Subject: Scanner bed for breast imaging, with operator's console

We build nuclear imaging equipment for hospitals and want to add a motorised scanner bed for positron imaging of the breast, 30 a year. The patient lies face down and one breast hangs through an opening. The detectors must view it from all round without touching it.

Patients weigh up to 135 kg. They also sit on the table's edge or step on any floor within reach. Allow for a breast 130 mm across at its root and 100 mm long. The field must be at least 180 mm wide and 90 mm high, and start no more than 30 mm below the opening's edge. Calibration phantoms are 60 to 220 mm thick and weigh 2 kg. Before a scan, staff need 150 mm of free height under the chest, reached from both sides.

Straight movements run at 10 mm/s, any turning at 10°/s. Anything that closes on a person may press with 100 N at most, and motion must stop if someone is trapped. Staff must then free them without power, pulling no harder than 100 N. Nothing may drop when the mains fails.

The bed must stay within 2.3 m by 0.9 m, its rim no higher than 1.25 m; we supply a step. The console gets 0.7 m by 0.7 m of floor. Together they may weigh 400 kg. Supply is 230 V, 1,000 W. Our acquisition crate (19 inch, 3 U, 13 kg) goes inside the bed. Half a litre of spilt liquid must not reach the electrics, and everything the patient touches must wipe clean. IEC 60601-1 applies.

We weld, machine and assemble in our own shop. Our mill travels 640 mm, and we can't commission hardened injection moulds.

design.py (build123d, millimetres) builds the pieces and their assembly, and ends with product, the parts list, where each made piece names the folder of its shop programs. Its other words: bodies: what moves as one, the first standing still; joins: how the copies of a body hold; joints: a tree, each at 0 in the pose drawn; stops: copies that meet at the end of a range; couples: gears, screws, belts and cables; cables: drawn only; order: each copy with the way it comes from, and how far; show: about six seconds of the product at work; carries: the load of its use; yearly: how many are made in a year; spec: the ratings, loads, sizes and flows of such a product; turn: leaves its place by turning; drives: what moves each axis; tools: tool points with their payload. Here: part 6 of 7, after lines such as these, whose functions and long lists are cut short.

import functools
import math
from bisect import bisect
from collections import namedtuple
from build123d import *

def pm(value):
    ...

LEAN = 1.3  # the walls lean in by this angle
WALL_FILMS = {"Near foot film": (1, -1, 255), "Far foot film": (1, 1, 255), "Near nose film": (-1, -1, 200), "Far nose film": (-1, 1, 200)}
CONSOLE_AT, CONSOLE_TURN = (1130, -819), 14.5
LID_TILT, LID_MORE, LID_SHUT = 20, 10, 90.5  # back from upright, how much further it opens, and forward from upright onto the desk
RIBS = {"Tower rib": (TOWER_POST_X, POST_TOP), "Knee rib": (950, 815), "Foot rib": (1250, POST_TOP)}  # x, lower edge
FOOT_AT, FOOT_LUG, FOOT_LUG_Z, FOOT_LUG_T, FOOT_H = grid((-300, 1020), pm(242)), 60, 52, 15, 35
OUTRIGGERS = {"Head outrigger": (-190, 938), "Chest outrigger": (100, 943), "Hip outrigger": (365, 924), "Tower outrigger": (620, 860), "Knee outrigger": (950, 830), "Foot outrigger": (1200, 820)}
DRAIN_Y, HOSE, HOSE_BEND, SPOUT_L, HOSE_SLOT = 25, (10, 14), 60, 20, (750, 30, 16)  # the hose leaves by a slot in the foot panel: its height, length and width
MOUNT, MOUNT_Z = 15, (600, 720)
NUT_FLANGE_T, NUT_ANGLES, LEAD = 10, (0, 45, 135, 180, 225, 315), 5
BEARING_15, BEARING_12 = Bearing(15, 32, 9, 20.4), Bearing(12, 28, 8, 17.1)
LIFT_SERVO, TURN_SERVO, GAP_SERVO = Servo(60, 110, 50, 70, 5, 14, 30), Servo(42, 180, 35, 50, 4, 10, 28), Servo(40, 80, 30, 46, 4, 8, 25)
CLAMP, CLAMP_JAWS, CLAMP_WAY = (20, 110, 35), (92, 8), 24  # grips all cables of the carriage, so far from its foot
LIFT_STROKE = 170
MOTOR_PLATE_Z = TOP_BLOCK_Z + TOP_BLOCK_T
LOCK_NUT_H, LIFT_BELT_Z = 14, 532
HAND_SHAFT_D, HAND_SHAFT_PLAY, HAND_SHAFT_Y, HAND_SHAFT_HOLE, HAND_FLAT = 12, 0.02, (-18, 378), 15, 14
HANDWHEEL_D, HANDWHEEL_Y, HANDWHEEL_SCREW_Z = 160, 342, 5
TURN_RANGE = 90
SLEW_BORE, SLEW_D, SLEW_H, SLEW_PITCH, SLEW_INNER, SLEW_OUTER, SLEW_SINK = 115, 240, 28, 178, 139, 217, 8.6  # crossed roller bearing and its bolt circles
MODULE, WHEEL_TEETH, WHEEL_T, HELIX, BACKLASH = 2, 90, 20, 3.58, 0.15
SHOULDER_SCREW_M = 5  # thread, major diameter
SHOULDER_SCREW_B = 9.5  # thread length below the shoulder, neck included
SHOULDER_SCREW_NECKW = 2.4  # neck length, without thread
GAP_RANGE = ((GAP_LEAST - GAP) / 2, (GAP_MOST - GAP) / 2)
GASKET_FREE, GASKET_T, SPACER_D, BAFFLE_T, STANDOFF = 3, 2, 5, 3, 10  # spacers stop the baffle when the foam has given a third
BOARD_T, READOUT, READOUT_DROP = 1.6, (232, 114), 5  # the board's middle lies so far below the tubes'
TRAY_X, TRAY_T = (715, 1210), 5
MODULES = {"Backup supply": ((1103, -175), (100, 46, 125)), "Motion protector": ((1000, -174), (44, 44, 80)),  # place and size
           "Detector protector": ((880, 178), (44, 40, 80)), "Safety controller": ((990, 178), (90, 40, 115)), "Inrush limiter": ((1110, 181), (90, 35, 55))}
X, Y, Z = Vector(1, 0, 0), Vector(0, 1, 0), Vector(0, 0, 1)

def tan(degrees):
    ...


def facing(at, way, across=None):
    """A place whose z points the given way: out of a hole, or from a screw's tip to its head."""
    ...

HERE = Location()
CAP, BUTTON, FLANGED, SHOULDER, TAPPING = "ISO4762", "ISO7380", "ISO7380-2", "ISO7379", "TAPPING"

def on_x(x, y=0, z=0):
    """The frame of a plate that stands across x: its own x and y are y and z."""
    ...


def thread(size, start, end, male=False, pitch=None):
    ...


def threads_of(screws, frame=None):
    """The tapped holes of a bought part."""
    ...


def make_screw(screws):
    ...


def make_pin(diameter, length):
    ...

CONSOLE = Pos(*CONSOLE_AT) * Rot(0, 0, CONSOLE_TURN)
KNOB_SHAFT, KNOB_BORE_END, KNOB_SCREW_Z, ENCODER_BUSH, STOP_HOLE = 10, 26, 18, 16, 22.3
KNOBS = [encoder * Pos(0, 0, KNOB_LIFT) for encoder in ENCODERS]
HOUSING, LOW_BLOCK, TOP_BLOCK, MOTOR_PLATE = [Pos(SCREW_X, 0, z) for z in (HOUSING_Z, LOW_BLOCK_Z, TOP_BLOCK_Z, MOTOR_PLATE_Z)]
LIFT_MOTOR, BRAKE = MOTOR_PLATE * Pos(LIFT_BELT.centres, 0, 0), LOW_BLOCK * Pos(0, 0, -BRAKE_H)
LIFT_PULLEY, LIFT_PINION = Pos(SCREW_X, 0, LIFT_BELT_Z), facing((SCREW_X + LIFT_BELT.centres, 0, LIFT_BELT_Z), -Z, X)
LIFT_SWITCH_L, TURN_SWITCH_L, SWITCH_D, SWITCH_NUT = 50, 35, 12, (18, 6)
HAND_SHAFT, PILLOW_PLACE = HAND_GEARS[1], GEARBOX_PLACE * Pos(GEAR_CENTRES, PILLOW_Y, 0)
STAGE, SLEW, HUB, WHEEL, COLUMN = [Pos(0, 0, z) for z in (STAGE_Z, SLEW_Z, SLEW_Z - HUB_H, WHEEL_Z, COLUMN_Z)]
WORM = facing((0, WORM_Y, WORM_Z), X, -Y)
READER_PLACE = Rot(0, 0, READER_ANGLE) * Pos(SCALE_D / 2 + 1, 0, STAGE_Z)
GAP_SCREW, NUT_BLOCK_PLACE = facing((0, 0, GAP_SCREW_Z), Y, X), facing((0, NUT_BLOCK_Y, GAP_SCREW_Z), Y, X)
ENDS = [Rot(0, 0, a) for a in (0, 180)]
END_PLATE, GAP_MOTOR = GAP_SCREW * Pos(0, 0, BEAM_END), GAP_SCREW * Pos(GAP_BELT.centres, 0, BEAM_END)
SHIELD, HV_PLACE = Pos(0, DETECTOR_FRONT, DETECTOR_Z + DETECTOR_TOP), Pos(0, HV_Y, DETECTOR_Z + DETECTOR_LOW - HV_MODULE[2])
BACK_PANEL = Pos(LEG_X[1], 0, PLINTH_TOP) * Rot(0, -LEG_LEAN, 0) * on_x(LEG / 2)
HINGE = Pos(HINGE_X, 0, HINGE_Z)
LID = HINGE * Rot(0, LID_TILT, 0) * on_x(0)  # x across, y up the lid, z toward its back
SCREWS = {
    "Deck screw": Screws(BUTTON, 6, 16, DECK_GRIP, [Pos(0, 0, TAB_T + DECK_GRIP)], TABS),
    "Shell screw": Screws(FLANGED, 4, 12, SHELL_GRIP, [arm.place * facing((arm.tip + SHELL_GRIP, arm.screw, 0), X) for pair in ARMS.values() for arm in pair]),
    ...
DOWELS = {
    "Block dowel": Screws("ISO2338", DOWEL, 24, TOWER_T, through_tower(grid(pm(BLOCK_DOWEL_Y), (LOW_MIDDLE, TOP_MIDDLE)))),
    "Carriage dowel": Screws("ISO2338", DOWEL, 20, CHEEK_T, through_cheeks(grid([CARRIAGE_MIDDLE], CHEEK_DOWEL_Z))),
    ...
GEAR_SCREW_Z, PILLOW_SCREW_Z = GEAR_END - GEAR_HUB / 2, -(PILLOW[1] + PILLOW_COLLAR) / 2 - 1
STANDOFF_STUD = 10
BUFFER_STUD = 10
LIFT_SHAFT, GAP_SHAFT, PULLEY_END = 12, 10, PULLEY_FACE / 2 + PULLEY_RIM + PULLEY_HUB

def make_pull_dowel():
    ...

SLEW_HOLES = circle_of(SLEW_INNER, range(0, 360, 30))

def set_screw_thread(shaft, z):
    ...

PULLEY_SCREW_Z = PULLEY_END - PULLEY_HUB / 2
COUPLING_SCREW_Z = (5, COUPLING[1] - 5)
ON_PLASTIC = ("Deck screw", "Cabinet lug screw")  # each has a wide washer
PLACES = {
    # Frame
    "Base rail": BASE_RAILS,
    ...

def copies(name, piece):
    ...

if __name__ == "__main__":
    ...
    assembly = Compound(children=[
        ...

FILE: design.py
        *copies("Bracket screw", make_screw(SCREWS["Bracket screw"])),  # Bracket screw
        *copies("Turn motor screw", make_screw(SCREWS["Turn motor screw"])),  # Turn motor screw
        *copies("Reader screw", make_screw(SCREWS["Reader screw"])),  # Reader screw
        *copies("Clamp screw", make_screw(SCREWS["Clamp screw"])),  # Clamp screw
        *copies("Clip screw", make_screw(SCREWS["Clip screw"])),  # Clip screw
        *copies("Beam screw", make_screw(SCREWS["Beam screw"])),  # Beam screw
        *copies("Gap rail screw", make_screw(SCREWS["Gap rail screw"])),  # Gap rail screw
        *copies("Saddle screw", make_screw(SCREWS["Saddle screw"])),  # Saddle screw
        *copies("Gap nut screw", make_screw(SCREWS["Gap nut screw"])),  # Gap nut screw
        *copies("Nut block screw", make_screw(SCREWS["Nut block screw"])),  # Nut block screw
        *copies("End plate screw", make_screw(SCREWS["End plate screw"])),  # End plate screw
        *copies("Gap motor screw", make_screw(SCREWS["Gap motor screw"])),  # Gap motor screw
        *copies("Post screw", make_screw(SCREWS["Post screw"])),  # Post screw
        *copies("Guard screw", make_screw(SCREWS["Guard screw"])),  # Guard screw
        *copies("Gap switch screw", make_screw(SCREWS["Gap switch screw"])),  # Gap switch screw
        *copies("Head screw", make_screw(SCREWS["Head screw"])),  # Head screw
        *copies("Detector screw", make_screw(SCREWS["Detector screw"])),  # Detector screw
        *copies("Baffle screw", make_screw(SCREWS["Baffle screw"])),  # Baffle screw
        *copies("Readout screw", make_screw(SCREWS["Readout screw"])),  # Readout screw
        *copies("HV screw", make_screw(SCREWS["HV screw"])),  # HV screw

        *copies("Cover screw", make_screw(SCREWS["Cover screw"])),  # Cover screw
        *copies("Grip screw", make_screw(SCREWS["Grip screw"])),  # Grip screw
        *copies("Rail clamp screw", make_screw(SCREWS["Rail clamp screw"])),  # Rail clamp screw
        *copies("Head fan screw", make_screw(SCREWS["Head fan screw"])),  # Head fan screw
        *copies("Drum screw", make_screw(SCREWS["Drum screw"])),  # Drum screw
        *copies("Tray screw", make_screw(SCREWS["Tray screw"])),  # Tray screw
        *copies("Transformer screw", make_screw(SCREWS["Transformer screw"])),  # Transformer screw
        *copies("Motion supply screw", make_screw(SCREWS["Motion supply screw"])),  # Motion supply screw
        *copies("Detector supply screw", make_screw(SCREWS["Detector supply screw"])),  # Detector supply screw
        *copies("Drive screw", make_screw(SCREWS["Drive screw"])),  # Drive screw
        *copies("Contactor screw", make_screw(SCREWS["Contactor screw"])),  # Contactor screw
        *copies("Module screw", make_screw(SCREWS["Module screw"])),  # Module screw
        *copies("Interlock screw", make_screw(SCREWS["Interlock screw"])),  # Interlock screw
        *copies("Earth screw", make_screw(SCREWS["Earth screw"])),  # Earth screw
        *copies("Earth bar screw", make_screw(SCREWS["Earth bar screw"])),  # Earth bar screw
        *copies("Crate screw", make_screw(SCREWS["Crate screw"])),  # Crate screw
        *copies("Castor screw", make_screw(SCREWS["Castor screw"])),  # Castor screw
        *copies("Leg screw", make_screw(SCREWS["Leg screw"])),  # Leg screw
        *copies("Computer screw", make_screw(SCREWS["Computer screw"])),  # Computer screw
        *copies("Channel screw", make_screw(SCREWS["Channel screw"])),  # Channel screw
        *copies("Desk screw", make_screw(SCREWS["Desk screw"])),  # Desk screw
        *copies("Hinge screw", make_screw(SCREWS["Hinge screw"])),  # Hinge screw
        *copies("Cabinet lug screw", make_screw(SCREWS["Cabinet lug screw"])),  # Cabinet lug screw
        *copies("Handle screw", make_screw(SCREWS["Handle screw"])),  # Handle screw
        *copies("Back screw", make_screw(SCREWS["Back screw"])),  # Back screw
        *copies("Lid screw", make_screw(SCREWS["Lid screw"])),  # Lid screw
        *copies("Display screw", make_screw(SCREWS["Display screw"])),  # Display screw
        *copies("Bezel screw", make_screw(SCREWS["Bezel screw"])),  # Bezel screw
        *copies("Block dowel", make_pin(DOWELS["Block dowel"].size, DOWELS["Block dowel"].length)),  # Block dowel
        *copies("Carriage dowel", make_pin(DOWELS["Carriage dowel"].size, DOWELS["Carriage dowel"].length)),  # Carriage dowel
        *copies("Stage dowel", make_pin(DOWELS["Stage dowel"].size, DOWELS["Stage dowel"].length)),  # Stage dowel
        *copies("Head dowel", make_pull_dowel()),  # Head dowel
        *copies("Turn stop", make_pin(DOWELS["Turn stop"].size, DOWELS["Turn stop"].length)),  # Turn stop
    ])


# ---------------------------------------------------------------- Product
def every(*names):
    return [f"{name}-{k + 1}" for name in names for k in range(len(PLACES[name]))]


def some(name, *numbers):
    return [f"{name}-{k}" for k in numbers]


EARTH_STUD = ("Lock washer", "Earth lug", "Earth screw")


def earth_stud(number):
    return [f"{name}-{number}" for name in EARTH_STUD]


def of_head(k, *names):
    """The copies in the far (0) or the near (1) head."""
    counts = {name: 1 if name in ("Fan", "Cable clip", "Clip screw", *EARTH_STUD) else len(PLACES[name]) // 2 for name in names}
    return [f"{name}-{k * count + n + 1}" for name, count in counts.items() for n in range(count)]


def made(material, finish):
    return {"material": material, "finish": finish}


def bought(name, material, finish, grams, threads=None):
    return {"bought": name, "material": material, "finish": finish, "grams": grams, **({"threads": threads} if threads else {})}


def stud(size):
    return thread(size, (0, 0, 0), (0, 0, -BUFFER_STUD), True)


def sensor(length, grams):
    return bought(f"inductive proximity sensor M12x1, {length} long, 4 mm on all metals, 24 V, 10 mA, NC", "brass", "nickel", grams, [thread(SWITCH_D, (0, 0, 0), (0, 0, -length), True)])


def standoff(length):
    threads = [thread(3, (0, 0, 0), (0, 0, -length), True), thread(3, (0, 0, STANDOFF), (0, 0, STANDOFF - 6))]
    return bought(f"male-female hexagon standoff M3 x {STANDOFF} + {length}, brass", "brass", "nickel", 2, threads)


def pulley(kind, shaft, grams):
    return bought(f"timing pulley {kind}, 9 mm belt, bore {shaft}", "aluminium", "aluminium", grams, [set_screw_thread(shaft, PULLEY_SCREW_Z)])


def film(size, finish, grams):
    return bought(f"self-adhesive contact sensor film {size}, four-wire, 24 V, 10 mA", "PET", finish, grams)


ABS, BODY_GREY, WHITE, SLATE, CHARCOAL, FACE_BLUE, AUBERGINE = "ABS V0", "#d6d8de paint", "#e9f1f8 paint", "#4b515c paint", "#3a3a48 paint", "#7d949e paint", "#302c3a paint"
FRAME, PLATED, ALLOY = ("mild steel S235", "dark grey paint"), ("mild steel S235", "zinc steel"), ("aluminium 6061-T6", "aluminium")
STEEL, BLACK_STEEL, GROUND, ZINC = ("steel", "bright steel"), ("steel", "blackened steel"), ("bearing steel", "ground steel"), ("steel", "zinc steel")
RUBBER, MOTOR, STAINLESS = ("rubber", "black rubber"), ("aluminium", "black paint"), ("stainless steel 304", "bright steel")
LIFT_GUIDE, GAP_GUIDE = "profile rail and carriage 20, standard, 460 long, 17.8 kN", "profile rail and carriage 15, standard, 540 long, 11.4 kN"
LIFT_BALL_SCREW, GAP_BALL_SCREW = "ball screw and nut 20 x 5, thread 267 long, 15.2 kN", "ball screw 16 x 5, right and left hand, with two nuts, 546 long, 13.5 kN"
THRUST_BEARING, SLEW_BEARING = "angular contact ball bearing 7002, sealed, 15 x 32 x 9", "sealed crossed roller slewing ring, bore 115, outside 240, 28 high, 135 kN"
LIFT_SERVO_NAME = "servo motor 24 V 200 W, 0.64 N m, 3000 rpm, 60 flange, absolute encoder"
TURN_SERVO_NAME = "servo motor 24 V 100 W, 0.32 N m, with brake, encoder and 5:1 planetary gearbox"
GAP_SERVO_NAME = "servo motor 24 V 50 W, 0.16 N m, 3000 rpm, 40 flange, absolute encoder"
SPRING_BRAKE, JOG_ENCODER = "spring-applied brake 2 N m, 24 V 15 W, bore 10, 76 x 37, flange", "handwheel encoder on ball bearings, 100 detents, 5 V 40 mA"
TORQUE_HINGE, BARREL_THREAD = "torque hinge, 20 barrel, hollow shaft, 5 N m", thread(22, (0, 0, 0), (0, 0, -13), True)
CASTOR = "levelling castor, 50 rubber wheel, screw-down rubber pad, plate with holes 48 x 48, 400 N"
HAND_GEARBOX, PILLOW_BEARING = "right-angle crossed helical gearbox 1:1, centres 25, hollow shafts 12, 5 N m", "pillow block ball bearing UP001, bore 12, with locking collar"
ENABLING_PENDANT = "hand pendant with three-position enabling switch and emergency stop, two channels each, 24 V 1 A, coiled cable 3 m"
FIGURE = "jointed wooden figure, life size"
PIECES = {
    # Frame
    "Base rail": made(*FRAME),
    "Nose bar": made(*FRAME),
    "Cross bar": made(*FRAME),
    "Nose post": made(*FRAME),
    "Tower post": made(*FRAME),
    "Sleeve": made(*FRAME),
    "Foot post": made(*FRAME),
    "Floor post": made(*FRAME),
    "Shelf bar": made(*FRAME),
    "Side beam": made(*FRAME),
    "Nose rib": made(*FRAME),
    "Tower rib": made(*FRAME),
    "Knee rib": made(*FRAME),
    "Foot rib": made(*FRAME),
    "Loop rib": made(*FRAME),
    "Chest bearer": made(*FRAME),
    "Floor pan": made(*FRAME),
    "Deck tab": made(*FRAME),
    "Foot lug": made(*FRAME),
    "Strap": made(*FRAME),
    "Near edge tube": made("structural steel S355", FRAME[1]),
    "Far edge tube": made("structural steel S355", FRAME[1]),
    "Head outrigger": made(*FRAME),
    "Chest outrigger": made(*FRAME),
    "Hip outrigger": made(*FRAME),
    "Tower outrigger": made(*FRAME),
    "Knee outrigger": made(*FRAME),
    "Foot outrigger": made(*FRAME),
    "Levelling foot": bought("machine foot, stud M16, pad 80, 8 kN", *ZINC, 219, [thread(16, (0, 0, FOOT_H), (0, 0, FOOT_H + 80), True)]),
    "Foot nut": {"bought": "ISO4035 M16"},
    # Covers
    "Near shell": made(ABS, BODY_GREY),
    "Far shell": made(ABS, BODY_GREY),
    "Foot panel": made(ABS, BODY_GREY),
    "Panel washer": bought("large or penny washer ISO7093 M4, 12 x 1", *ZINC, 0.8),
    "Floor collar": made(ABS, BODY_GREY),
    "Near foot film": film("253 x 545", BODY_GREY, 86),
    "Far foot film": film("253 x 545", BODY_GREY, 86),
    "Near nose film": film("198 x 535", BODY_GREY, 66),
    "Far nose film": film("198 x 535", BODY_GREY, 66),
    "Lug": made("PA12", "white plastic"),
    "Nose mount": bought("rubber buffer mount 15 x 15 M4, stud 10 mm and tapped hole", *RUBBER, 8, [stud(4), thread(4, (0, 0, MOUNT), (0, 0, MOUNT - 5))]),
    "Shell magnet": bought("neodymium pot magnet 20 x 6, stud M4 x 10, 60 N", "steel", "nickel", 15, [stud(4)]),
    "Striker": bought("self-adhesive steel disc for magnets, 30 x 1.5", *ZINC, 8),
    "Subfloor": made("structural steel S700MC", "zinc steel"),
    "Seam strip": bought("self-adhesive closed-cell EPDM foam tape 30 x 8, 275 long", "foam", "black rubber", 9),
    "Gutter": made("PA12", WHITE),
    "Drain hose": {**bought("silicone hose 10 x 14, 240 long", "silicone", "grey rubber", 21), "tube": HOSE[1]},
    "Bottle holder": bought("wall cup for bottles of 90 mm", "PP", "grey plastic", 95),
    "Waste bottle": bought("waste bottle 1 l, 90 x 210, vented screw cap with barb 10", "HDPE", "white plastic", 105),
    "Holder nut": {"bought": "ISO4032 M4"},
    "Deck": made("PC V0", "white plastic"),
    "Wide washer": bought("large or penny washer ISO7093 M6, 18 x 1.6", *ZINC, 3),
    "Opening ring": made("PA12", "black paint"),
    "Breast cup": made("PETG", "clear"),
    "Pad": made("foam", "#dcebf8 plastic"),
    "Rim": made("foam", "#4b515c plastic"),
    "Chest sheet": made("rubber CR", "black rubber"),
    "Figure": {**bought(FIGURE, "maple", "maple", 30000), "prop": True},
    "Pivot screw": {**bought(FIGURE, "steel", "blackened steel", 14), "prop": True},
    "Knob": made("PA12", CHARCOAL),
    "Insert": {"bought": "INSERT M4x6"},
    "Encoder": bought(JOG_ENCODER, "aluminium", "black plastic", 110, [thread(ENCODER_BUSH, (0, 0, 0), (0, 0, 11), True, 1)]),
    "Encoder shaft": bought(JOG_ENCODER, *STEEL, 30),
    "Encoder nut": bought("hex lock nut M16x1", *ZINC, 3, [thread(ENCODER_BUSH, (0, 0, 0), (0, 0, 2.5), pitch=1)]),
    # Lift
    "Tower plate": made(*ALLOY),
    "Tower washer": {"bought": "ISO7089 M8"},
    "Tower nut": {"bought": "ISO7040 M8"},
    "Lift rail": bought(LIFT_GUIDE, *GROUND, 1020),
    "Lift block": bought(LIFT_GUIDE, *GROUND, 300, threads_of(SCREWS["Lift block screw"])),
    "Carriage plate": made(*ALLOY),
    "Nut housing": made(*ALLOY),
    "Low block": made(*ALLOY),
    "Top block": made(*ALLOY),
    "Motor plate": made(*PLATED),
    "Cheek": made(*PLATED),
    "Lift screw": bought(LIFT_BALL_SCREW, *GROUND, 855, [thread(BEARING_15.bore, (0, 0, MOTOR_PLATE_Z - 1), (0, 0, MOTOR_PLATE_Z + LOCK_NUT_H + 1), True, 1)]),
    "Lift nut": bought(LIFT_BALL_SCREW, *GROUND, 338),
    "Lock nut": bought("bearing lock nut M15x1, self-locking", *STEEL, 24, [thread(BEARING_15.bore, (0, 0, 0), (0, 0, LOCK_NUT_H), pitch=1)]),
    "Thrust inner ring": bought(THRUST_BEARING, *GROUND, 11),
    "Thrust outer ring": bought(THRUST_BEARING, *GROUND, 20),
    "Floating inner ring": {"bought": "BEARING 6002"},
    "Floating outer ring": {"bought": "BEARING 6002"},
    "Brake": bought(SPRING_BRAKE, *BLACK_STEEL, 600),
    "Brake hub": bought(SPRING_BRAKE, *STEEL, 60),
    "Lift motor": bought(LIFT_SERVO_NAME, *MOTOR, 1100, threads_of(SCREWS["Lift motor screw"])),
    "Lift motor shaft": bought(LIFT_SERVO_NAME, *STEEL, 70),
    "Lift pulley": pulley("HTD 5M, 40 teeth", LIFT_SHAFT, 100),
    "Lift pinion": pulley("HTD 5M, 20 teeth", LIFT_SERVO.shaft, 26),
    "Lift belt": {**bought("timing belt round-tooth 5 mm, 9 wide, endless, 350 long, 70 teeth", *RUBBER, 11), "flexible": True},
    "Lift buffer": bought("rubber buffer 20 x 25, stud M6 x 10", *RUBBER, 16, [stud(6)]),
    "Limit switch": sensor(LIFT_SWITCH_L, 25),
    "Switch nut": {"bought": "ISO4035 M12x1"},
    "Set screw": {"bought": "ISO4026 M4x6"},
    "Hand bracket": made(*PLATED),
    "Hand gearbox": bought(HAND_GEARBOX, "aluminium", "aluminium", 190, threads_of(SCREWS["Gearbox screw"])),
    "Hand gear": bought(HAND_GEARBOX, *STEEL, 80, [set_screw_thread(HAND_SHAFT_D, GEAR_SCREW_Z)]),
    "Pillow block": bought(PILLOW_BEARING, "zinc", "zinc steel", 65),
    "Pillow ring": bought(PILLOW_BEARING, *GROUND, 35, [set_screw_thread(HAND_SHAFT_D, PILLOW_SCREW_Z)]),
    "Hand shaft": made("steel C45", "zinc steel"),
    "Handwheel": bought("solid-disc safety handwheel 160, bore 12, push-in coupling, fold-away handle", "PA6", "red plastic", 480, [set_screw_thread(HAND_SHAFT_D, HANDWHEEL_SCREW_Z)]),
    # Turn
    "Stage plate": made(*ALLOY),
    "Slew outer ring": bought(SLEW_BEARING, *GROUND, 3971),
    "Slew inner ring": bought(SLEW_BEARING, *GROUND, 2829, [thread(8, (x, y, SLEW_H), (x, y, 0)) for x, y in SLEW_HOLES]),
    "Hub": made(*ALLOY),
    "Worm wheel": made("phosphor bronze", "bronze"),
    "Pressure ring": made("mild steel S235", "blackened steel"),
    "Wheel spring": bought("stack of six disc springs DIN2093 B12.5, 5.1 high when free, 295 N at 3.5", "spring steel", "blackened steel", 2.2),
    "Worm": made("steel C45", "bright steel"),
    "Worm block": made(*ALLOY),
    "Coupling": bought("flexible shaft coupling 25 x 30, bores 10, 2 N m", "aluminium", "aluminium", 30, [set_screw_thread(TURN_SERVO.shaft, z) for z in COUPLING_SCREW_Z]),
    "Motor bracket": made(*ALLOY),
    "Turn motor": bought(TURN_SERVO_NAME, *MOTOR, 1050, threads_of(SCREWS["Turn motor screw"])),
    "Turn motor shaft": bought(TURN_SERVO_NAME, *STEEL, 35),
    "Scale ring": bought("absolute magnetic scale ring 160 x 172 x 6", *BLACK_STEEL, 130),
    "Scale reader": bought("absolute magnetic reading head, 5 V, 0.1 A", "aluminium", "black plastic", 40),
    "Dog": {"bought": "ISO2338 12x80"},
    "Turn switch": sensor(TURN_SWITCH_L, 18),
    "Column": made(*ALLOY),
    # Gap
    "Beam": made(*ALLOY),
    "Gap rail": bought(GAP_GUIDE, *GROUND, 780),
    "Gap block": bought(GAP_GUIDE, *GROUND, 180, threads_of(SCREWS["Saddle screw"])),
    "Saddle": made(*ALLOY),
    "Nut block": made(*ALLOY),
    "Gap screw": bought(GAP_BALL_SCREW, *GROUND, 860),
    "Gap nut": bought(GAP_BALL_SCREW, *GROUND, 220),
    "End plate": made(*ALLOY),
    "Gap inner ring": {"bought": "BEARING 6001"},
    "Gap outer ring": {"bought": "BEARING 6001"},
    "Wave washer": {**bought("wave spring washer for ball bearings 28, 22.5 x 27.5 x 0.4, 120 N at 2 mm", "spring steel", "blackened steel", 0.7), "flexible": True},
    "Gap motor": bought(GAP_SERVO_NAME, *MOTOR, 370, threads_of(SCREWS["Gap motor screw"])),
    "Gap motor shaft": bought(GAP_SERVO_NAME, *STEEL, 20),
    "Gap pulley": pulley("HTD 3M, 40 teeth, slip hub 0.13 N m", GAP_SHAFT, 45),
    "Gap pinion": pulley("HTD 3M, 20 teeth", GAP_SERVO.shaft, 12),
    "Gap belt": {**bought("timing belt round-tooth 3 mm, 9 wide, endless, 204 long, 68 teeth", *RUBBER, 4), "flexible": True},
    "Gap buffer": bought("rubber buffer 10 x 10, stud M4 x 10", *RUBBER, 3, [stud(4)]),
    "Stop post": made(*ALLOY),
    "Guard": made("aluminium 5052-H32", FACE_BLUE),
    "Gap switch": bought("inductive proximity sensor, block, 4 mm on all metals, 24 V, 10 mA, NC", "PBT", "black plastic", 15),
    "Gap reader": bought("absolute magnetic reading head for tape, 0.01 mm, 5 V, 0.1 A", "aluminium", "black plastic", 25),
    "Gap tape": bought("self-adhesive absolute magnetic scale tape 10 x 1.5, 124 long", *BLACK_STEEL, 7),
    "Beam edge": bought("self-adhesive miniature safety edge 10 x 6, 270 long, four-wire, 24 V, 10 mA", "rubber", "grey rubber", 16),
    # Heads
    "Side plate": made(*ALLOY),
    "Detector frame": made(ALLOY[0], "black aluminium"),
    "Window": made("aluminium 5052-H32", "black aluminium"),
    "Long septum": made(*STAINLESS),
    "Cross septum": made(*STAINLESS),
    "Face plate": made(ABS, FACE_BLUE),
    "Contact film": film("296 x 265", FACE_BLUE, 35),
    "Crystal block": bought("LYSO array, 25 x 25 crystals of 2 x 2 x 20 in reflector", "glass", "white plastic", 360),
    "Light guide": made("acrylic", "clear"),
    "Photomultiplier": bought("flat-panel photomultiplier 52 x 52 +-0.3 with divider, lead and JST GH plug, 1000 V, 0.2 mA", "glass", "black plastic", 130),
    "Gasket": made("foam", "black rubber"),
    "Spacer": bought("distance ring 3.2 x 5 x 2", "brass", "nickel", 0.2),
    "Baffle": made("aluminium 5052-H32", "black aluminium"),
    "Standoff": standoff(STANDOFF_STUD),
    "Board post": bought("self-adhesive board support 8 x 10", "PA6", "white plastic", 0.4),
    "Readout board": made("FR4", "green plastic"),
    "Top shield": bought("shielding plate of sintered tungsten heavy alloy, 95% W, 235 x 52 x 8, two holes M3", "tungsten", "bright steel", 1760, threads_of(SCREWS["Baffle screw"], SHIELD)),
    "HV module": bought("isolated high-voltage converter, potted, 12 V in, eight outputs of 1000 V 0.25 mA, with set input and monitor", "aluminium", "aluminium", 220),
    "Head cover": made(ABS, BODY_GREY),
    "Top film": film("920 x 565 with three flaps", BODY_GREY, 155),
    "Edge carrier": made(ABS, "white plastic"),
    "Head edge": bought("self-adhesive miniature safety edge 10 x 6, 860 long, four-wire, 24 V, 10 mA", "rubber", "grey rubber", 50),
    "Ledge": made("PA12", "white plastic"),
    "Drum": made("PA12", CHARCOAL),
    "Drum film": film("154 x 79", CHARCOAL, 7),
    "Vent cap": made("PA12", CHARCOAL),
    "Fan": bought("axial fan 80 x 80 x 25, 12 V, 2 W", "PBT", "black plastic", 74),
    "Grip rail": made("stainless steel 304", CHARCOAL),
    "Rail clamp": made(*ALLOY),
    "Rail plug": bought("tube end plug for round tube 22 x 2", *RUBBER, 3),
    # Electrics
    "Supply tray": made(*PLATED),
    "Crate tray": made(*PLATED),
    "Transformer": bought("medical isolation transformer, toroid, potted, 230 V 1000 VA, with thermal fuse", "copper", "black plastic", 9500, threads_of(SCREWS["Transformer screw"])),
    "Motion supply": bought("enclosed power supply 24 V 600 W", "aluminium", "aluminium", 980, threads_of(SCREWS["Motion supply screw"])),
    "Detector supply": bought("enclosed power supply 12 V 150 W", "aluminium", "aluminium", 480, threads_of(SCREWS["Detector supply screw"])),
    "Servo drive": bought("servo drive 24 V, 12 A, 35 A peak, CANopen, with safe torque off, handwheel input with enable, and brake output", "aluminium", "black plastic", 280),
    "Contactor": bought("safety contactor 32 A DC with mirror contact, coil 24 V 3 W", "PA6", "grey plastic", 230),
    "Backup supply": bought("DC uninterruptible supply 24 V 25 A with supercapacitors, 6 kJ", "aluminium", "aluminium", 900),
    "Motion protector": bought("electronic circuit breaker 24 V with terminals, three channels: 20 A, 6 A and 2 A", "PC", "grey plastic", 150),
    "Detector protector": bought("electronic circuit breaker 12 V with terminals, three channels: 2 A, 2 A and 0.5 A", "PC", "grey plastic", 130),
    "Safety controller": bought("safety controller 24 V 5 W, PL d: two-channel stop and enabling switch, monitored reset, contactor feedback, eight inputs for safety edges, eight safe outputs 2 A", "PC", "yellow plastic", 420),
    "Inrush limiter": bought("inrush current limiter 230 V 16 A, limits to 23 A, with bypass relay and thermal fuse", "PC V0", "grey plastic", 116),
    "Lock washer": bought("serrated lock washer DIN6798 M5", "spring steel", "zinc steel", 0.3),
    "Earth lug": bought("crimped ring terminal M5, 2.5 mm2", "copper", "tin", 1),
    "Earth bar": bought("earth terminal rail, 7 ways, 80 x 10 x 12", "brass", "brass", 70),
    "Cable clamp": bought("flat harness clamp with foam jaws, 110 x 20 x 35", "PA6", "grey plastic", 55),
    "Cable clip": bought("nylon P-clip 8 mm, 10 wide, M4, black", "PA6", "black plastic", 0.7),
    "Tray standoff": standoff(TRAY_T + 1),
    "Interlock board": made("FR4", "green plastic"),
    "Crate": bought("acquisition and control crate, 19 inch 3 U, with cards and fans, 230 V 150 W", "aluminium", "aluminium", 13000, threads_of(SCREWS["Crate screw"])),
    "Mains inlet": bought("IEC appliance inlet with switch, filter and a 6.3 A slow fuse in each pole, C14, 250 V 10 A, screwed", "PA6", "black plastic", 60),
    "Inlet nut": {"bought": "ISO4032 M3"},
    "Stop button": bought("emergency stop button 22 mm, one-piece body, 40 mm head, twist release, 2 NC, 24 V 3 A", "PA6", "red plastic", 50, [BARREL_THREAD]),
    "Reset button": bought("push button 22 mm, one-piece body, flush, 1 NO, 24 V 3 A", "PA6", "blue plastic", 30, [BARREL_THREAD]),
    "Link socket": bought("circular panel connector with plug, 19 poles, 60 V 5 A", "zinc", "nickel", 90, [BARREL_THREAD]),
    "Pendant socket": bought("circular panel connector with plug, 8 poles, 60 V 5 A", "zinc", "nickel", 85, [BARREL_THREAD]),
    "Pendant holder": bought("wall pocket for the enabling pendant", "PA6", "grey plastic", 65),
    "Pendant": bought(ENABLING_PENDANT, "PA6", "yellow plastic", 260),
    "Pendant stop": bought(ENABLING_PENDANT, "PA6", "red plastic", 12),
    "Ring nut": bought("ring nut M22x1.5", "PA6", "grey plastic", 3, [thread(22, (0, 0, 0), (0, 0, 5))]),
    # Console
    "Console base": made(*PLATED),
    "Castor": bought(CASTOR, *ZINC, 210),
    "Castor wheel": bought(CASTOR, "rubber", "grey rubber", 45),
    "Plinth": made(ABS, SLATE),
    "Leg washer": bought("thick washer DIN7349 8.4 x 21 x 4", *ZINC, 9),
    "Leg": made(ALLOY[0], "aluminium"),
    "Computer": bought("fanless medical computer, 24 V 40 W, with 12 V for its display", "aluminium", "aluminium", 3200),
    "Channel": made(*PLATED),
    "Grommet": bought("EPDM cable bushing, groove 20 x 3, bore 15", *RUBBER, 2),
    "Desk": made(ABS, WHITE),
    "Keyboard": bought("sealed flat keyboard, self-adhesive, USB 5 V 0.1 A", "PC", "#ece6e2 plastic", 280),
    "Console front": made(ABS, WHITE),
    "Console side": made(ABS, AUBERGINE),
    "Stop side": made(ABS, AUBERGINE),
    "Console back": made(ABS, WHITE),
    "Packer": made(ABS, "white plastic"),
    "Handle": made("mild steel S235", SLATE),
    "Knuckle": made("PA12", WHITE),
    "Hinge barrel": bought(TORQUE_HINGE, *ZINC, 70, threads_of(SCREWS["Hinge screw"], HINGE * on_x(0))[2:]),
    "Right leaf": bought(TORQUE_HINGE, *ZINC, 110, threads_of(SCREWS["Lid screw"])[:2]),
    "Left leaf": bought(TORQUE_HINGE, *ZINC, 110, threads_of(SCREWS["Lid screw"])[2:]),
    "Lid": made(ABS, WHITE),
    "Display": bought("open-frame display 17 inch, VESA 100, 12 V 18 W", "glass", "black plastic", 1700, threads_of(SCREWS["Display screw"])),
    "Bezel": made(ABS, WHITE),
    "Bezel insert": {"bought": "INSERT M3x4"},
    **{name: {"bought": f"{s.standard} {'' if s.standard == TAPPING else 'M'}{s.size}x{s.length}"} for name, s in SCREWS.items()},
    **{name: {"bought": f"{d.standard} {d.size}x{d.length}"} for name, d in DOWELS.items()},
    "Shell screw": bought("flanged button head screw ISO7380-2 M4x12", *ZINC, 1.6, [thread(4, (0, 0, 0), (0, 0, -SCREWS["Shell screw"].length), True)]),
    "Wheel screw": bought("shoulder screw 6 x 10, M5, ISO 7379, 12.9", "alloy steel 12.9", "blackened steel", 5.9, [thread(SHOULDER_SCREW_M, (0, 0, -SHOULDER_SCREW_NECKW), (0, 0, -SHOULDER_SCREW_B), True)]),
    "Head dowel": bought("pull dowel ISO8735 6 x 24, tapped M4", *GROUND, 4.5),
}
for name, entry in PIECES.items():
    if "bought" not in entry:
        entry["folder"] = name.lower().replace(" ", "_")

HEAD_PARTS = ("Gap block", "Saddle", "Saddle screw", "Nut block", "Nut block screw", "Gap nut", "Gap nut screw", "Gap buffer", "Side plate", "Head screw", "Head dowel",
              "Detector frame", "Detector screw", "Face plate", "Contact film", "Crystal block", "Light guide", "Photomultiplier", "Gasket", "Spacer", "Baffle", "Standoff", "Board post", "Readout board",
              "Readout screw", "Top shield", "HV module", "HV screw", "Head cover", "Top film", "Head edge", "Ledge", "Cover screw", "Drum", "Drum screw", "Vent cap", "Fan", "Head fan screw",
              "Grip rail", "Grip screw", "Rail clamp", "Rail clamp screw", "Rail plug", "Window", "Long septum", "Cross septum", "Baffle screw", "Edge carrier", "Drum film", "Cable clip", "Clip screw", *EARTH_STUD)
BODIES = {
    "frame": every("Base rail"),
    "carriage": every("Lift block", "Lift block screw", "Carriage plate", "Nut housing", "Housing screw", "Lift nut", "Lift nut screw", "Cheek", "Carriage screw", "Carriage dowel",
                      "Stage plate", "Stage screw", "Stage dowel", "Slew outer ring", "Slew screw", "Worm block", "Worm block screw", "Motor bracket", "Bracket screw", "Turn motor",
                      "Turn motor screw", "Scale reader", "Reader screw", "Turn stop", "Turn switch")
    + some("Thrust outer ring", 3, 4) + some("Switch nut", 3, 4) + some("Cable clamp", 2) + some("Clamp screw", 3, 4),
    "lift screw": every("Lift screw", "Lock nut", "Floating inner ring", "Brake hub", "Lift pulley") + some("Thrust inner ring", 1, 2) + some("Hand gear", 1) + some("Set screw", 1, 9),
    "lift rotor": every("Lift motor shaft", "Lift pinion") + some("Set screw", 2),
    "handwheel": every("Hand shaft", "Pillow ring", "Handwheel") + some("Hand gear", 2) + some("Set screw", 10, 11, 12),
    "turntable": every("Slew inner ring", "Hub", "Hub screw", "Worm wheel", "Pressure ring", "Wheel spring", "Wheel screw", "Scale ring", "Dog", "Column", "Column screw", "Beam", "Beam screw", "Gap rail", "Gap rail screw",
                       "End plate", "End plate screw", "Gap outer ring", "Gap motor", "Gap motor screw", "Gap belt", "Stop post", "Post screw", "Guard", "Guard screw", "Gap switch",
                       "Gap switch screw", "Gap reader", "Beam edge", "Wave washer") + every("Cable clip")[2:] + every("Clip screw")[2:] + earth_stud(3),
    "worm": every("Worm", "Coupling", "Turn motor shaft") + some("Thrust inner ring", 3, 4) + some("Set screw", 5, 6),
    "far head": of_head(0, *HEAD_PARTS) + every("Gap tape"),
    "near head": of_head(1, *HEAD_PARTS),
    "gap screw": every("Gap screw", "Gap inner ring", "Gap pulley") + some("Set screw", 3),
    "gap rotor": every("Gap motor shaft", "Gap pinion") + some("Set screw", 4),
    "lid": every("Lid", "Bezel", "Bezel insert", "Bezel screw", "Display", "Display screw", "Left leaf", "Right leaf", "Lid screw"),
    "height knob": ["Knob-1", "Insert-1", "Encoder shaft-1", "Set screw-7"],
    "gap knob": ["Knob-2", "Insert-2", "Encoder shaft-2", "Set screw-8"],
    **{wheel.lower(): [wheel] for wheel in every("Castor wheel")},
}


def xyz(vector):
    return [round(c, 4) for c in vector]


def joint(name, kind, on, moves, place, **more):
    """A joint along the z of a place."""
    return {"name": name, "type": kind, "on": on, "moves": moves, "at": xyz(place.position), "axis": xyz(Plane(place).z_dir), **more}


JOINTS = [
    joint("lift", "slide", "frame", "carriage", HOUSING, range=[0, LIFT_STROKE]),
    joint("turn", "hinge", "carriage", "turntable", SLEW, range=list(pm(TURN_RANGE))),
    joint("gap", "slide", "turntable", "far head", GAP_SCREW, range=list(GAP_RANGE)),
    joint("near gap", "slide", "turntable", "near head", ENDS[1] * GAP_SCREW, range=list(GAP_RANGE)),
    joint("lift screw", "hinge", "frame", "lift screw", LIFT_PULLEY),
    joint("lift rotor", "hinge", "frame", "lift rotor", LIFT_MOTOR),
    joint("handwheel", "hinge", "frame", "handwheel", HAND_SHAFT),
    joint("worm", "hinge", "carriage", "worm", WORM),
    joint("gap screw", "hinge", "turntable", "gap screw", GAP_SCREW),
    joint("gap rotor", "hinge", "turntable", "gap rotor", GAP_MOTOR),
    joint("screen", "hinge", "frame", "lid", CONSOLE * HINGE * facing((0, 0, 0), Y), range=[-LID_SHUT - LID_TILT, LID_MORE], holds_by=["Hinge barrel-1", "Left leaf-1"]),
    joint("height knob", "hinge", "frame", "height knob", KNOBS[0], holds_by=["Encoder-1", "Encoder shaft-1"]),
    joint("gap knob", "hinge", "frame", "gap knob", KNOBS[1], holds_by=["Encoder-2", "Encoder shaft-2"]),
    *[joint(wheel.lower(), "hinge", "frame", wheel.lower(), axle) for wheel, axle in zip(every("Castor wheel"), PLACES["Castor wheel"])],
]
STOP_ROWS = [("lift", 0, "Nut housing-1", "Lift buffer-1"), ("lift", LIFT_STROKE, "Nut housing-1", "Lift buffer-2"),
             ("gap", GAP_RANGE[0], "Gap buffer-1", "Stop post-2"), ("gap", GAP_RANGE[1], "Gap buffer-2", "End plate-1"),
             ("near gap", GAP_RANGE[0], "Gap buffer-3", "Stop post-1"), ("near gap", GAP_RANGE[1], "Gap buffer-4", "End plate-2"),
             ("screen", -LID_SHUT - LID_TILT, "Bezel-1", "Desk-1"), ("screen", LID_MORE, "Lid-1", "Knuckle-1")]
COUPLES = [
    {"follows": "lift screw", "drive": "lift", "ratio": -360 / LEAD, "between": ["Lift screw-1", "Lift nut-1"], "unit": True},
    {"follows": "lift rotor", "drive": "lift screw", "between": ["Lift pinion-1", "Lift pulley-1"], "belt": "Lift belt-1"},
    {"follows": "handwheel", "drive": "lift screw", "ratio": 1, "between": ["Hand gear-2", "Hand gear-1"], "unit": True},
    {"follows": "worm", "drive": "turn", "ratio": WHEEL_TEETH, "between": ["Worm-1", "Worm wheel-1"]},
    {"follows": "gap screw", "drive": "gap", "ratio": -360 / LEAD, "between": ["Gap screw-1", "Gap nut-1"], "unit": True},
    {"follows": "near gap", "drive": "gap screw", "ratio": -LEAD / 360, "between": ["Gap nut-2", "Gap screw-1"], "unit": True},
    {"follows": "gap rotor", "drive": "gap screw", "between": ["Gap pinion-1", "Gap pulley-1"], "belt": "Gap belt-1"},
]


def joined(kind, firsts, seconds):
    """Pairs two lists of copies; a list of one goes with all of the other."""
    count = max(len(firsts), len(seconds))
    return [[a, b, kind] for a, b in zip(firsts * (count // len(firsts)), seconds * (count // len(seconds)))]


# The frame is MIG welded; plastics are bonded with acrylic adhesive, crystals and tubes with optical silicone, window and shield with black silicone
JOINS = [
    *joined("weld", every("Base rail"), every("Nose bar")),
    *[[bar, rail, "weld"] for bar in every("Cross bar", "Loop rib") for rail in every("Base rail")],
    *joined("weld", every("Nose post"), every("Nose bar")),
    *joined("weld", every("Tower post", "Foot post", "Foot lug"), every("Base rail")),
    *joined("weld", every("Tower post", "Foot post"), every("Shelf bar")),
    *joined("weld", every("Tower post", "Foot post"), every("Side beam")),
    *joined("weld", every("Nose post"), every("Nose rib")),
    *[[rib, beam, "weld"] for rib in every("Nose rib", *RIBS, "Chest bearer") for beam in every("Side beam")],
    *joined("weld", some("Sleeve", 1, 4, 2, 5, 3, 6), every("Tower post")),
    *joined("weld", every("Floor pan"), every("Base rail")),
    *joined("weld", some("Deck tab", 1, 5, 2, 6, 3, 7, 4, 8), every("Side beam")),
    *joined("weld", some("Strap", 1, 3, 2, 4) + every("Floor post"), every("Base rail")),
    *joined("weld", every(*OUTRIGGERS), every("Side beam")),
    *joined("weld", every(*OUTRIGGERS), every("Near edge tube", "Far edge tube")),
    *joined("glue", every("Floor collar", *WALL_FILMS) + some("Striker", 1, 3, 2, 4), every("Near shell", "Far shell")),
    *joined("magnet", every("Striker"), every("Shell magnet")),
    *joined("glue", every("Seam strip"), every("Subfloor")),
    ["Gutter-1", "Foot panel-1", "glue"],
    *joined("press", every("Drain hose"), every("Gutter", "Waste bottle")),
    *joined("rests", every("Waste bottle", "Pendant", "Breast cup"), every("Bottle holder", "Pendant holder", "Opening ring")),
    *joined("glue", every("Near shell", "Far shell"), every("Rim")),  # hook-and-loop tape: rim, pad and sheet peel off for cleaning and service
    ["Pad-1", "Deck-1", "glue"],  # hook-and-loop tape
    ["Chest sheet-1", "Pad-1", "glue"],  # hook-and-loop tape
    ["Opening ring-1", "Chest bearer-1", "rests"],
    *joined("rests", every("Figure"), every("Pad", "Chest sheet")),
    *joined("press", some("Thrust inner ring", 1, 2) + every("Floating inner ring"), every("Lift screw")),
    *joined("press", some("Thrust inner ring", 3, 4), every("Worm")),
    *joined("press", some("Thrust outer ring", 3, 4), every("Worm block")),
    *joined("press", every("Gap inner ring"), every("Gap screw")),
    *joined("glue", every("Beam edge"), every("Beam")),
    ["Gap tape-1", "Saddle-1", "glue"],
    ["Dog-1", "Hub-1", "press"],
    *joined("press", some("Insert", 1, 2), every("Knob")),  # the inserts are knurled, and melted in
    *joined("press", every("Insert")[2:], every("Desk")),
    *joined("press", every("Bezel insert"), every("Bezel")),
    ["Scale ring-1", "Hub-1", "glue"],  # retaining compound
    *joined("press", every("Block dowel"), every("Low block", "Top block")),
    *joined("press", every("Carriage dowel"), every("Carriage plate")),
    *joined("press", every("Stage dowel", "Turn stop"), every("Stage plate")),
    *joined("press", every("Head dowel"), every("Side plate")),
    # Crystal block, light guide and tube are glued into a module, which slides into its cell; the gasket presses it against the window
    *[join for k in (0, 1) for kind, a, b in (("glue", "Window", "Detector frame"), ("glue", "Top shield", "Detector frame"), ("glue", "Top shield", "Window"), ("glue", "Face plate", "Window"),
                                              ("glue", "Contact film", "Face plate"), ("glue", "Crystal block", "Light guide"), ("glue", "Photomultiplier", "Light guide"), ("glue", "Board post", "Baffle"),
                                              ("glue", "Vent cap", "Head cover"), ("glue", "Ledge", "Head cover"), ("glue", "Top film", "Head cover"), ("glue", "Drum film", "Drum"),
                                              ("glue", "Edge carrier", "Head cover"), ("glue", "Head edge", "Edge carrier"), ("glue", "Head edge", "Head cover"),
                                              ("clamp", "Grip rail", "Rail clamp"), ("press", "Rail plug", "Grip rail")) for join in joined(kind, of_head(k, a), of_head(k, b))],
    *joined("glue", some("Lug", 1, 3, 2, 4) + every("Packer"), every("Console side", "Stop side")),
    *joined("glue", every("Console side", "Stop side"), every("Console front")),
    ["Keyboard-1", "Desk-1", "glue"],  # its own adhesive back
]


def put(names, way, travel):
    return [{"put": names, "from": xyz(way), "travel": travel}]


def each(names, way, travel):
    return [step for name in names for step in put([name], way, travel)]


def along_z(names, travel=None, sign=1):
    """Puts copies in along their own z, those that point alike in one step."""
    ways = {}
    for name in names:
        piece, number = name.rsplit("-", 1)
        ways.setdefault(tuple(xyz(Plane(PLACES[piece][int(number) - 1]).z_dir * sign)), []).append(name)
    return [step for way, alike in ways.items() for step in put(alike, way, travel or SCREWS[piece].length + 5)]


def washers_of(name):
    first = sum(len(PLACES[other]) for other in ON_PLASTIC[:ON_PLASTIC.index(name)])
    return every("Wide washer")[first:first + len(PLACES[name])]


def screw_in(*names):
    return [step for name in names for step in along_z(every(name))]


def lead_in(names, *moves):
    """The moves lead outward from the place."""
    return [{"put": names, "path": [xyz(move) for move in moves]}]


def reach_in(name, travel, way_out):
    """One by one, from inside, each after its washer: way_out(point) gives the moves that follow the one along its own z."""
    kinds = [washers_of(name), every(name)] if name in ON_PLASTIC else [every(name)]
    return [step for at, *stack in zip(PLACES[name], *kinds) for copy in stack for step in lead_in([copy], Plane(at).z_dir * travel, *way_out(at.position))]


def sideways(point):
    return [Y * math.copysign(400, point.Y)]


def group(name, steps, *moves):
    """Builds aside, then brings it in."""
    return [{"group": name, "steps": steps}] + lead_in(["@" + name], *moves)


def earthed(number):
    return [step for name in earth_stud(number) for step in along_z([name], 15)]


def bearing(kind, number):
    return [f"{kind} inner ring-{number}", f"{kind} outer ring-{number}"]


def head_steps(k):
    """A head is built and tested on the bench, and slid onto its saddle."""
    out, side, mine = Y * (1 - 2 * k), X * (1 - 2 * k), functools.partial(of_head, k)
    screws = lambda *names: [step for name in names for step in along_z(mine(name))]
    modules = [step for n, (guide, crystals, tube) in enumerate(zip(mine("Light guide"), mine("Crystal block"), mine("Photomultiplier")))
               for step in group(f"module {k + 1}.{n + 1}", put([guide], out, 10) + put([crystals], -out, 30) + put([tube], out, 50), out * 70)]
    cover = put(mine("Head cover"), Z, 10) + put(mine("Ledge"), -Z, 80) + put(mine("Top film"), Z, 350) + put(mine("Fan"), side, 30) + screws("Head fan screw") + put(mine("Drum"), side, 60) + screws("Drum screw") + put(mine("Vent cap"), -side, 20)
    cover += each(mine("Drum film", "Edge carrier", "Head edge"), -Z, 20)
    steps = (put(mine("Detector frame"), Z, 10) + put(mine("Top shield"), Z, 20) + each(mine("Window", "Face plate", "Contact film"), -out, 20) + put(mine("Long septum"), out, 70) + put(mine("Cross septum"), out, 70) + modules
             + put(mine("Spacer"), out, 20) + each(mine("Gasket", "Baffle"), out, 30) + put(mine("Standoff", "Board post"), out, 25) + screws("Baffle screw") + put(mine("Readout board"), out, 20) + screws("Readout screw")
             + put(mine("HV module"), -Z, 20) + screws("HV screw") + put(mine("Side plate"), out, 100) + screws("Detector screw") + put(mine("Cable clip"), side, 15) + screws("Clip screw") + earthed(k + 1)
             + put(mine("Rail clamp"), -side, 20) + screws("Rail clamp screw") + group(f"cover {k + 1}", cover, out * 320) + screws("Cover screw") + put(mine("Grip rail"), -side, 60) + screws("Grip screw") + put(mine("Rail plug"), -out, 20))
    fixings = [step for name, count in (("Head screw", 2), ("Head dowel", 1)) for names, way in ((mine(name)[:count], -side), (mine(name)[count:], side))
               for step in lead_in(names, -Z * 35, -out * 140, way * 200)]
    return group(f"head {k + 1}", steps, out * 750) + fixings

AHEAD, ACROSS = X.rotate(Axis.Z, CONSOLE_TURN), Y.rotate(Axis.Z, CONSOLE_TURN)
LID_BACK, BACK_OUT = Plane(CONSOLE * LID).z_dir, Plane(CONSOLE * BACK_PANEL).z_dir
FRAME_STEPS = (put(every("Floor pan"), Z, 10) + put(every("Base rail"), Z, 100) + put(every("Nose bar", "Cross bar", "Loop rib"), Z, 100) + put(every("Nose post", "Tower post", "Foot post"), Z, 100) + put(every("Sleeve"), -X, 50) + put(every("Shelf bar"), Z, 300)
               + put(every("Side beam"), Z, 100) + put(every("Nose rib", *RIBS, "Chest bearer"), Z, 250) + put(every("Deck tab"), Z, 60)
               + [step for y, numbers in ((-1, (1, 3)), (1, (2, 4))) for step in put(some("Foot lug", *numbers), Y * y, 50)]
               + [step for y, k in ((-1, 0), (1, 1)) for step in put(some("Strap", 2 * k + 1, 2 * k + 2) + every("Floor post", *OUTRIGGERS)[k::2], Y * y, 160)]
               + put(every("Near edge tube"), Z.rotate(Axis.X, -LEAN), 60) + put(every("Far edge tube"), Z.rotate(Axis.X, LEAN), 60))
FOOT_STEPS = put(every("Foot nut"), -Z, 30) + put(every("Levelling foot"), -Z, 100) + put(["Cable clamp-1"], Z, 20) + along_z(some("Clamp screw", 1, 2)) + earthed(5) + along_z(every("Shell magnet"), 20)
LIFT_SCREW_STEPS = (put(every("Lift screw", "Lift nut"), Z, 10) + put(every("Nut housing"), Z, 320) + screw_in("Lift nut screw") + put(bearing("Floating", 1), -Z, 60)
                    + group("low block", put(every("Low block"), Z, 10) + put(["Lift buffer-1"], Z, 20), -Z * 90)
                    + group("top block", put(every("Top block"), Z, 10) + put(["Lift buffer-2"], -Z, 20), Z * 100)
                    + put(bearing("Thrust", 1), Z, 70) + put(bearing("Thrust", 2), Z, 60) + put(every("Lock nut"), Z, 50))
TOWER_STEPS = (put(every("Tower plate"), Z, 10) + put(every("Lift rail"), -X, 30) + screw_in("Lift rail screw") + put(some("Lift block", 1, 3), -Z, 110) + put(some("Lift block", 2, 4), Z, 290)
               + group("lift screw", LIFT_SCREW_STEPS, X * 70) + along_z(every("Block dowel"), 30, -1) + screw_in("Bearing block screw")
               + put(every("Carriage plate"), -X, 30) + screw_in("Lift block screw", "Housing screw") + put(every("Brake", "Brake hub"), -Z, 40) + screw_in("Brake screw")
               + put(every("Motor plate"), Z, 50) + screw_in("Motor plate screw") + put(every("Lift motor", "Lift motor shaft"), -Z, 50) + screw_in("Lift motor screw")
               + put(every("Lift pulley", "Lift pinion"), Z, 40) + along_z(some("Set screw", 1, 2), 10) + [{"put": every("Lift belt"), "in_place": "wound"}]
               + put(every("Limit switch"), X, 50) + put(some("Switch nut", 1, 2), X, 25))
HAND_STEPS = (put(every("Hand bracket"), Z, 10) + put(every("Hand gearbox", "Hand gear"), Z, 20) + screw_in("Gearbox screw") + put(every("Pillow block", "Pillow ring"), Z, 20) + screw_in("Pillow screw")
              + put(every("Hand shaft"), Y, 320) + along_z(some("Set screw", 10, 12), 12))
WORM_STEPS = (put(every("Worm"), Z, 10) + put(bearing("Thrust", 3), X, 50) + put(bearing("Thrust", 4), -X, 20) + put(["Worm block-1"], X, 50) + put(["Worm block-2"], -X, 20)
              + put(every("Coupling"), X, 20) + along_z(["Set screw-5"], 12))
STAGE_STEPS = (put(every("Stage plate"), Z, 10) + put(bearing("Slew", 1), Z, 20) + screw_in("Slew screw")
               + group("hub", put(every("Hub"), Z, 10) + put(every("Scale ring"), Z, 50) + put(every("Dog"), -Y, 30), -Z * 40) + screw_in("Hub screw")
               + each(every("Worm wheel", "Pressure ring"), -Z, 30) + put(every("Wheel spring"), -Z, 10) + screw_in("Wheel screw")
               + group("worm", WORM_STEPS, Y * 80) + screw_in("Worm block screw")
               + group("turn motor", put(every("Motor bracket"), Z, 10) + put(every("Turn motor", "Turn motor shaft"), X, 40) + screw_in("Turn motor screw"), X * 70)
               + screw_in("Bracket screw") + along_z(["Set screw-6"], 12) + put(every("Scale reader"), Plane(READER_PLACE).x_dir, 120) + screw_in("Reader screw") + put(every("Turn stop"), -Z, 30)
               + put(["Cable clamp-2"], -Z, 20) + along_z(some("Clamp screw", 3, 4)) + put(every("Turn switch"), Z, 30) + put(some("Switch nut", 3, 4), Z, 40) + put(every("Column"), Z, 20) + screw_in("Column screw"))
GAP_SCREW_STEPS = (put(every("Gap screw", "Gap nut"), Z, 10) + put(["Nut block-1"], Y, 260) + put(["Nut block-2"], -Y, 240) + screw_in("Gap nut screw")
                   + put(bearing("Gap", 1), Y, 50) + put(bearing("Gap", 2), -Y, 20))
GAP_MOTOR_STEPS = put(every("Gap motor", "Gap motor shaft"), Z, 10) + put(every("Gap pinion"), Y, 30) + along_z(["Set screw-4"], 10)
BEAM_STEPS = (put(every("Beam"), Z, 10) + put(every("Stop post"), Z, 20) + screw_in("Post screw") + put(every("Gap rail"), Z, 20) + screw_in("Gap rail screw")
              + put(every("Cable clip")[2:], Z, 20) + along_z(every("Clip screw")[2:]) + earthed(3) + put(every("Beam edge"), -Z, 20)
              + [step for k in (0, 1) for numbers in ((1, 3), (2, 4)) for step in put(some("Gap block", *[n + 4 * k for n in numbers]), Y * (1 - 2 * k), 220)])
SADDLE_STEPS = [step for k in (0, 1) for step in group(f"saddle {k + 1}", put(of_head(k, "Saddle"), Z, 10) + along_z(of_head(k, "Gap buffer"), 15) + put(every("Gap tape"), -Z, 20) * (1 - k), Z * 90)]
GAP_STEPS = (group("beam", BEAM_STEPS, Z * 20, -Y * 700) + screw_in("Beam screw") + lead_in(every("Gap switch", "Gap reader"), Z * 120, -Y * 600) + lead_in(every("Gap switch screw"), Z * 120, -Y * 600) + SADDLE_STEPS + screw_in("Saddle screw")
             + group("gap screw", GAP_SCREW_STEPS, Z * 90) + lead_in(every("Nut block screw"), Z * 120, -Y * 600) + put(["End plate-1"], Y, 50) + put(every("Wave washer"), -Y, 20) + put(["End plate-2"], -Y, 20) + screw_in("End plate screw")
             + group("gap motor", GAP_MOTOR_STEPS, -Y * 30, Z * 80) + screw_in("Gap motor screw") + put(every("Gap pulley"), Y, 30) + along_z(["Set screw-3"], 10)
             + [{"put": every("Gap belt"), "in_place": "wound"}] + put(every("Guard"), Z, 70) + screw_in("Guard screw"))
SUPPLY_STEPS = (put(every("Supply tray"), Z, 10) + put(every("Transformer", "Motion supply", "Detector supply", "Servo drive", "Contactor", *MODULES, "Earth bar", "Tray standoff"), Z, 100) + earthed(4)
                + screw_in("Transformer screw", "Motion supply screw", "Detector supply screw", "Drive screw", "Contactor screw", "Module screw", "Earth bar screw")
                + put(every("Interlock board"), Z, 100) + screw_in("Interlock screw"))
CRATE_STEPS = put(every("Crate tray"), Z, 10) + put(every("Crate"), Z, 20) + screw_in("Crate screw")
WALL_FILM_STEPS = {side: [step for name, (end, on, _) in WALL_FILMS.items() if on == side for step in put(every(name), -X * end, 80)] for side in (-1, 1)}
NEAR_STEPS = (put(every("Near shell"), Z, 10) + WALL_FILM_STEPS[-1] + put(some("Striker", 1, 2), Y, 400) + lead_in(["Floor collar-1"], Z * 10, Y * 150) + along_z(["Encoder-1", "Encoder shaft-1"], 60, -1)
              + along_z(["Encoder-2", "Encoder shaft-2"], 60, -1) + along_z(every("Encoder nut"), 40) + along_z(every("Knob"), 40) + along_z(some("Insert", 1, 2), 30) + along_z(some("Set screw", 7, 8), 30))
FAR_STEPS = (put(every("Far shell"), Z, 10) + WALL_FILM_STEPS[1] + put(some("Striker", 3, 4), -Y, 400) + lead_in(["Floor collar-2"], Z * 10, -Y * 150) + along_z(["Stop button-1"], 60) + along_z(["Ring nut-1"], 50))
PANEL_STEPS = (put(every("Foot panel"), Z, 10) + put(["Mains inlet-1", "Stop button-2", "Reset button-1", "Link socket-1", "Pendant socket-1"], X, 60) + put(["Fan-3", "Gutter-1"] + some("Ring nut", 2, 4, 6, 7), -X, 50)
               + put(every("Bottle holder", "Pendant holder"), X, 20) + screw_in("Panel fan screw", "Inlet screw", "Holder screw") + put(every("Inlet nut", "Holder nut"), -X, 40))
CABINET_STEPS = (put(every("Console front"), Z, 10) + put(["Console side-1"], -ACROSS, 20) + put(["Stop side-1"], ACROSS, 20) + put(every("Lug"), -Z, 50)
                 + put(["Packer-1"], ACROSS, 20) + put(["Packer-2"], -ACROSS, 20) + along_z(["Stop button-3"], 60) + along_z(["Ring nut-3"], 50))
BACK_STEPS = put(every("Console back"), Z, 10) + put(["Link socket-2"], BACK_OUT, 60) + along_z(["Ring nut-5"], 50)
KNUCKLE_STEPS = put(every("Knuckle"), Z, 10) + put(["Hinge barrel-1", "Left leaf-1"], ACROSS, 60) + put(["Hinge barrel-2", "Right leaf-1"], -ACROSS, 60)
LID_STEPS = (KNUCKLE_STEPS + put(every("Lid"), LID_BACK, 60) + screw_in("Lid screw") + put(every("Display"), -LID_BACK, 60) + screw_in("Display screw")
             + group("bezel", put(every("Bezel"), Z, 10) + put(every("Bezel insert"), LID_BACK, 10), -LID_BACK * 60) + screw_in("Bezel screw"))
CONSOLE_STEPS = (put(every("Console base"), Z, 10) + [step for k in range(4) for step in put([f"Castor-{k + 1}", f"Castor wheel-{k + 1}"], -Z, 20)] + screw_in("Castor screw") + put(every("Plinth"), Z, 100)
                 + put(every("Leg washer"), Z, 20) + put(every("Leg", "Computer"), Z, 20) + screw_in("Leg screw", "Computer screw") + put(every("Channel"), Z, 60) + screw_in("Channel screw") + put(every("Grommet"), Z, 20)
                 + group("desk", put(every("Desk"), Z, 10) + put(every("Insert")[2:], -Z, 10), Z * 20) + lead_in(every("Desk screw"), -Z * 15, -AHEAD * 400)
                 + put(every("Keyboard"), Z, 20) + group("lid", LID_STEPS, Z * 20) + lead_in(every("Hinge screw"), -Z * 35, AHEAD * 300)
                 + group("cabinet", CABINET_STEPS, -AHEAD * 560) + reach_in("Cabinet lug screw", 60, lambda point: [AHEAD * 450]) + along_z(every("Handle"), 20)
                 + reach_in("Handle screw", 25, lambda point: [AHEAD * 450])
                 + group("back", BACK_STEPS, BACK_OUT * 170) + screw_in("Back screw"))
ORDER = (FRAME_STEPS + FOOT_STEPS + put(every("Nose mount"), X, 20) + group("tower", TOWER_STEPS, -X * 30, Z * 97, -X * 420, -Y * 600) + screw_in("Tower bolt")
         + put(every("Tower washer"), X, 20) + reach_in("Tower nut", 20, sideways) + put(["Cable clamp-3"], Z, 20) + along_z(some("Clamp screw", 5, 6))
         + group("hand drive", HAND_STEPS, Z * 65, X * 80, Y * 450) + screw_in("Hand bracket screw") + along_z(["Set screw-9"], 12)
         + lead_in(["Cheek-2"], Y * 20, Z * 300, Y * 300) + along_z(some("Carriage dowel", 3, 4), 30, -1) + along_z(some("Carriage screw", 5, 6, 7, 8))
         + group("stage", STAGE_STEPS, -Y * 600) + lead_in(["Cheek-1"], -Y * 20, Z * 300, -Y * 300) + along_z(some("Carriage dowel", 1, 2) + every("Stage dowel"), 30, -1) + along_z(some("Carriage screw", 1, 2, 3, 4))
         + screw_in("Stage screw") + group("subfloor", put(every("Subfloor"), Z, 10) + put(every("Seam strip"), Z, 20), Z * 90, -Y * 700) + screw_in("Subfloor screw") + GAP_STEPS + head_steps(0) + head_steps(1)
         + group("supplies", SUPPLY_STEPS, Z * 50, -Y * 600) + group("crate", CRATE_STEPS, Z * 20, -Y * 600) + reach_in("Tray screw", 30, sideways)
         + group("near shell", NEAR_STEPS, -Y * 650) + group("far shell", FAR_STEPS, Y * 650) + screw_in("Shell screw") + put(every("Handwheel"), Y, 50) + along_z(["Set screw-11"], 12)
         + screw_in("Nose screw") + group("foot panel", PANEL_STEPS, X * 80) + put(every("Panel washer"), X, 20) + screw_in("Panel screw")
         + put(every("Waste bottle"), Z, 100) + [{"put": every("Drain hose"), "in_place": "threaded"}] + put(every("Pendant", "Pendant stop"), Z, 100)
         + put(every("Deck"), Z, 260) + along_z(washers_of("Deck screw"), 20) + screw_in("Deck screw") + each(every("Opening ring", "Rim", "Pad", "Chest sheet", "Breast cup"), Z, 300)
         + put(every("Figure", "Pivot screw"), Z, 300) + group("console", CONSOLE_STEPS, -Y * 100))

# The boards' plugs, in their own frames
READOUT_PLUGS = {"crate": (0, READOUT_DROP), "supply": (60, READOUT_DROP), "converter": (0, -48), "fan": (-100, READOUT_DROP), "loop": (100, READOUT_DROP), "film": (-53, -36), "top film": (0, 36),
                 "edge": (104, -30), "drum film": (-104, -30)}
INTERLOCK_PLUGS = {"supply": (30, -32), "contactor 1": (-30, -30), "contactor 2": (-8, -30), "brake": (12, -30), "console": (41, 12), "controller": (-6, 6), "reset": (-40, 6),
                   "far stop": (-28, 32), "panel stop": (0, 32), "console stop": (28, 32), "pendant": (-6, 19)}
PLUG_H = 10
# The cables to the carriage lie side by side in the clamps, the detectors' signals farthest from the motors' currents
HARNESS = {"trunk": (8, 8), "head supply": (5, 5), "earth": (3, 3, 3), "head loop": (3, 3), "beam edge": (3, 3), "gap switch": (3, 3), "turn switch": (3, 3), "reader": (4, 4), "motor": (8, 8)}
HARNESS_PLAY, LANES, taken = 0.4, {}, 0.5 - CLAMP_JAWS[0] / 2
for kind, diameters in HARNESS.items():
    for diameter in diameters:
        LANES.setdefault(kind, []).append(taken + (diameter + HARNESS_PLAY) / 2)
        taken += diameter + HARNESS_PLAY


def laid(diameter, body, *corners, frame=HERE, bend=0):
    """A run of cable on one body, from corner to corner, bent to that radius or to three and a half diameters."""
    corners = [(frame * Pos(corner)).position for corner in corners]
    ways = [(b - a).normalized() for a, b in zip(corners, corners[1:])]
    points = [(corners[0], ways[0])]
    for corner, before, after in zip(corners[1:], ways, ways[1:]):
        reach = (bend or 3.5 * diameter) * tan(before.get_angle(after) / 2)
        points += [(corner - before * reach, before), (corner + after * reach, after)]
    points.append((corners[-1], ways[-1]))
    return [[body, xyz(at), xyz(way)] for k, (at, way) in enumerate(points) if k == 0 or (at - points[k - 1][0]).length > 1]


def cable(diameter, *runs, finish="black rubber"):
    """Between two runs it hangs free."""
    return {"d": diameter, "finish": finish, "through": [point for run in runs for point in run]}


def fixed(diameter, *corners, body="frame", frame=HERE, **more):
    return cable(diameter, laid(diameter, body, *corners, frame=frame), **more)


def over(diameter, start, end, height, **more):
    """From one terminal up, across and down to another."""
    return fixed(diameter, start, (*start[:2], height), (*end[:2], height), end, **more)
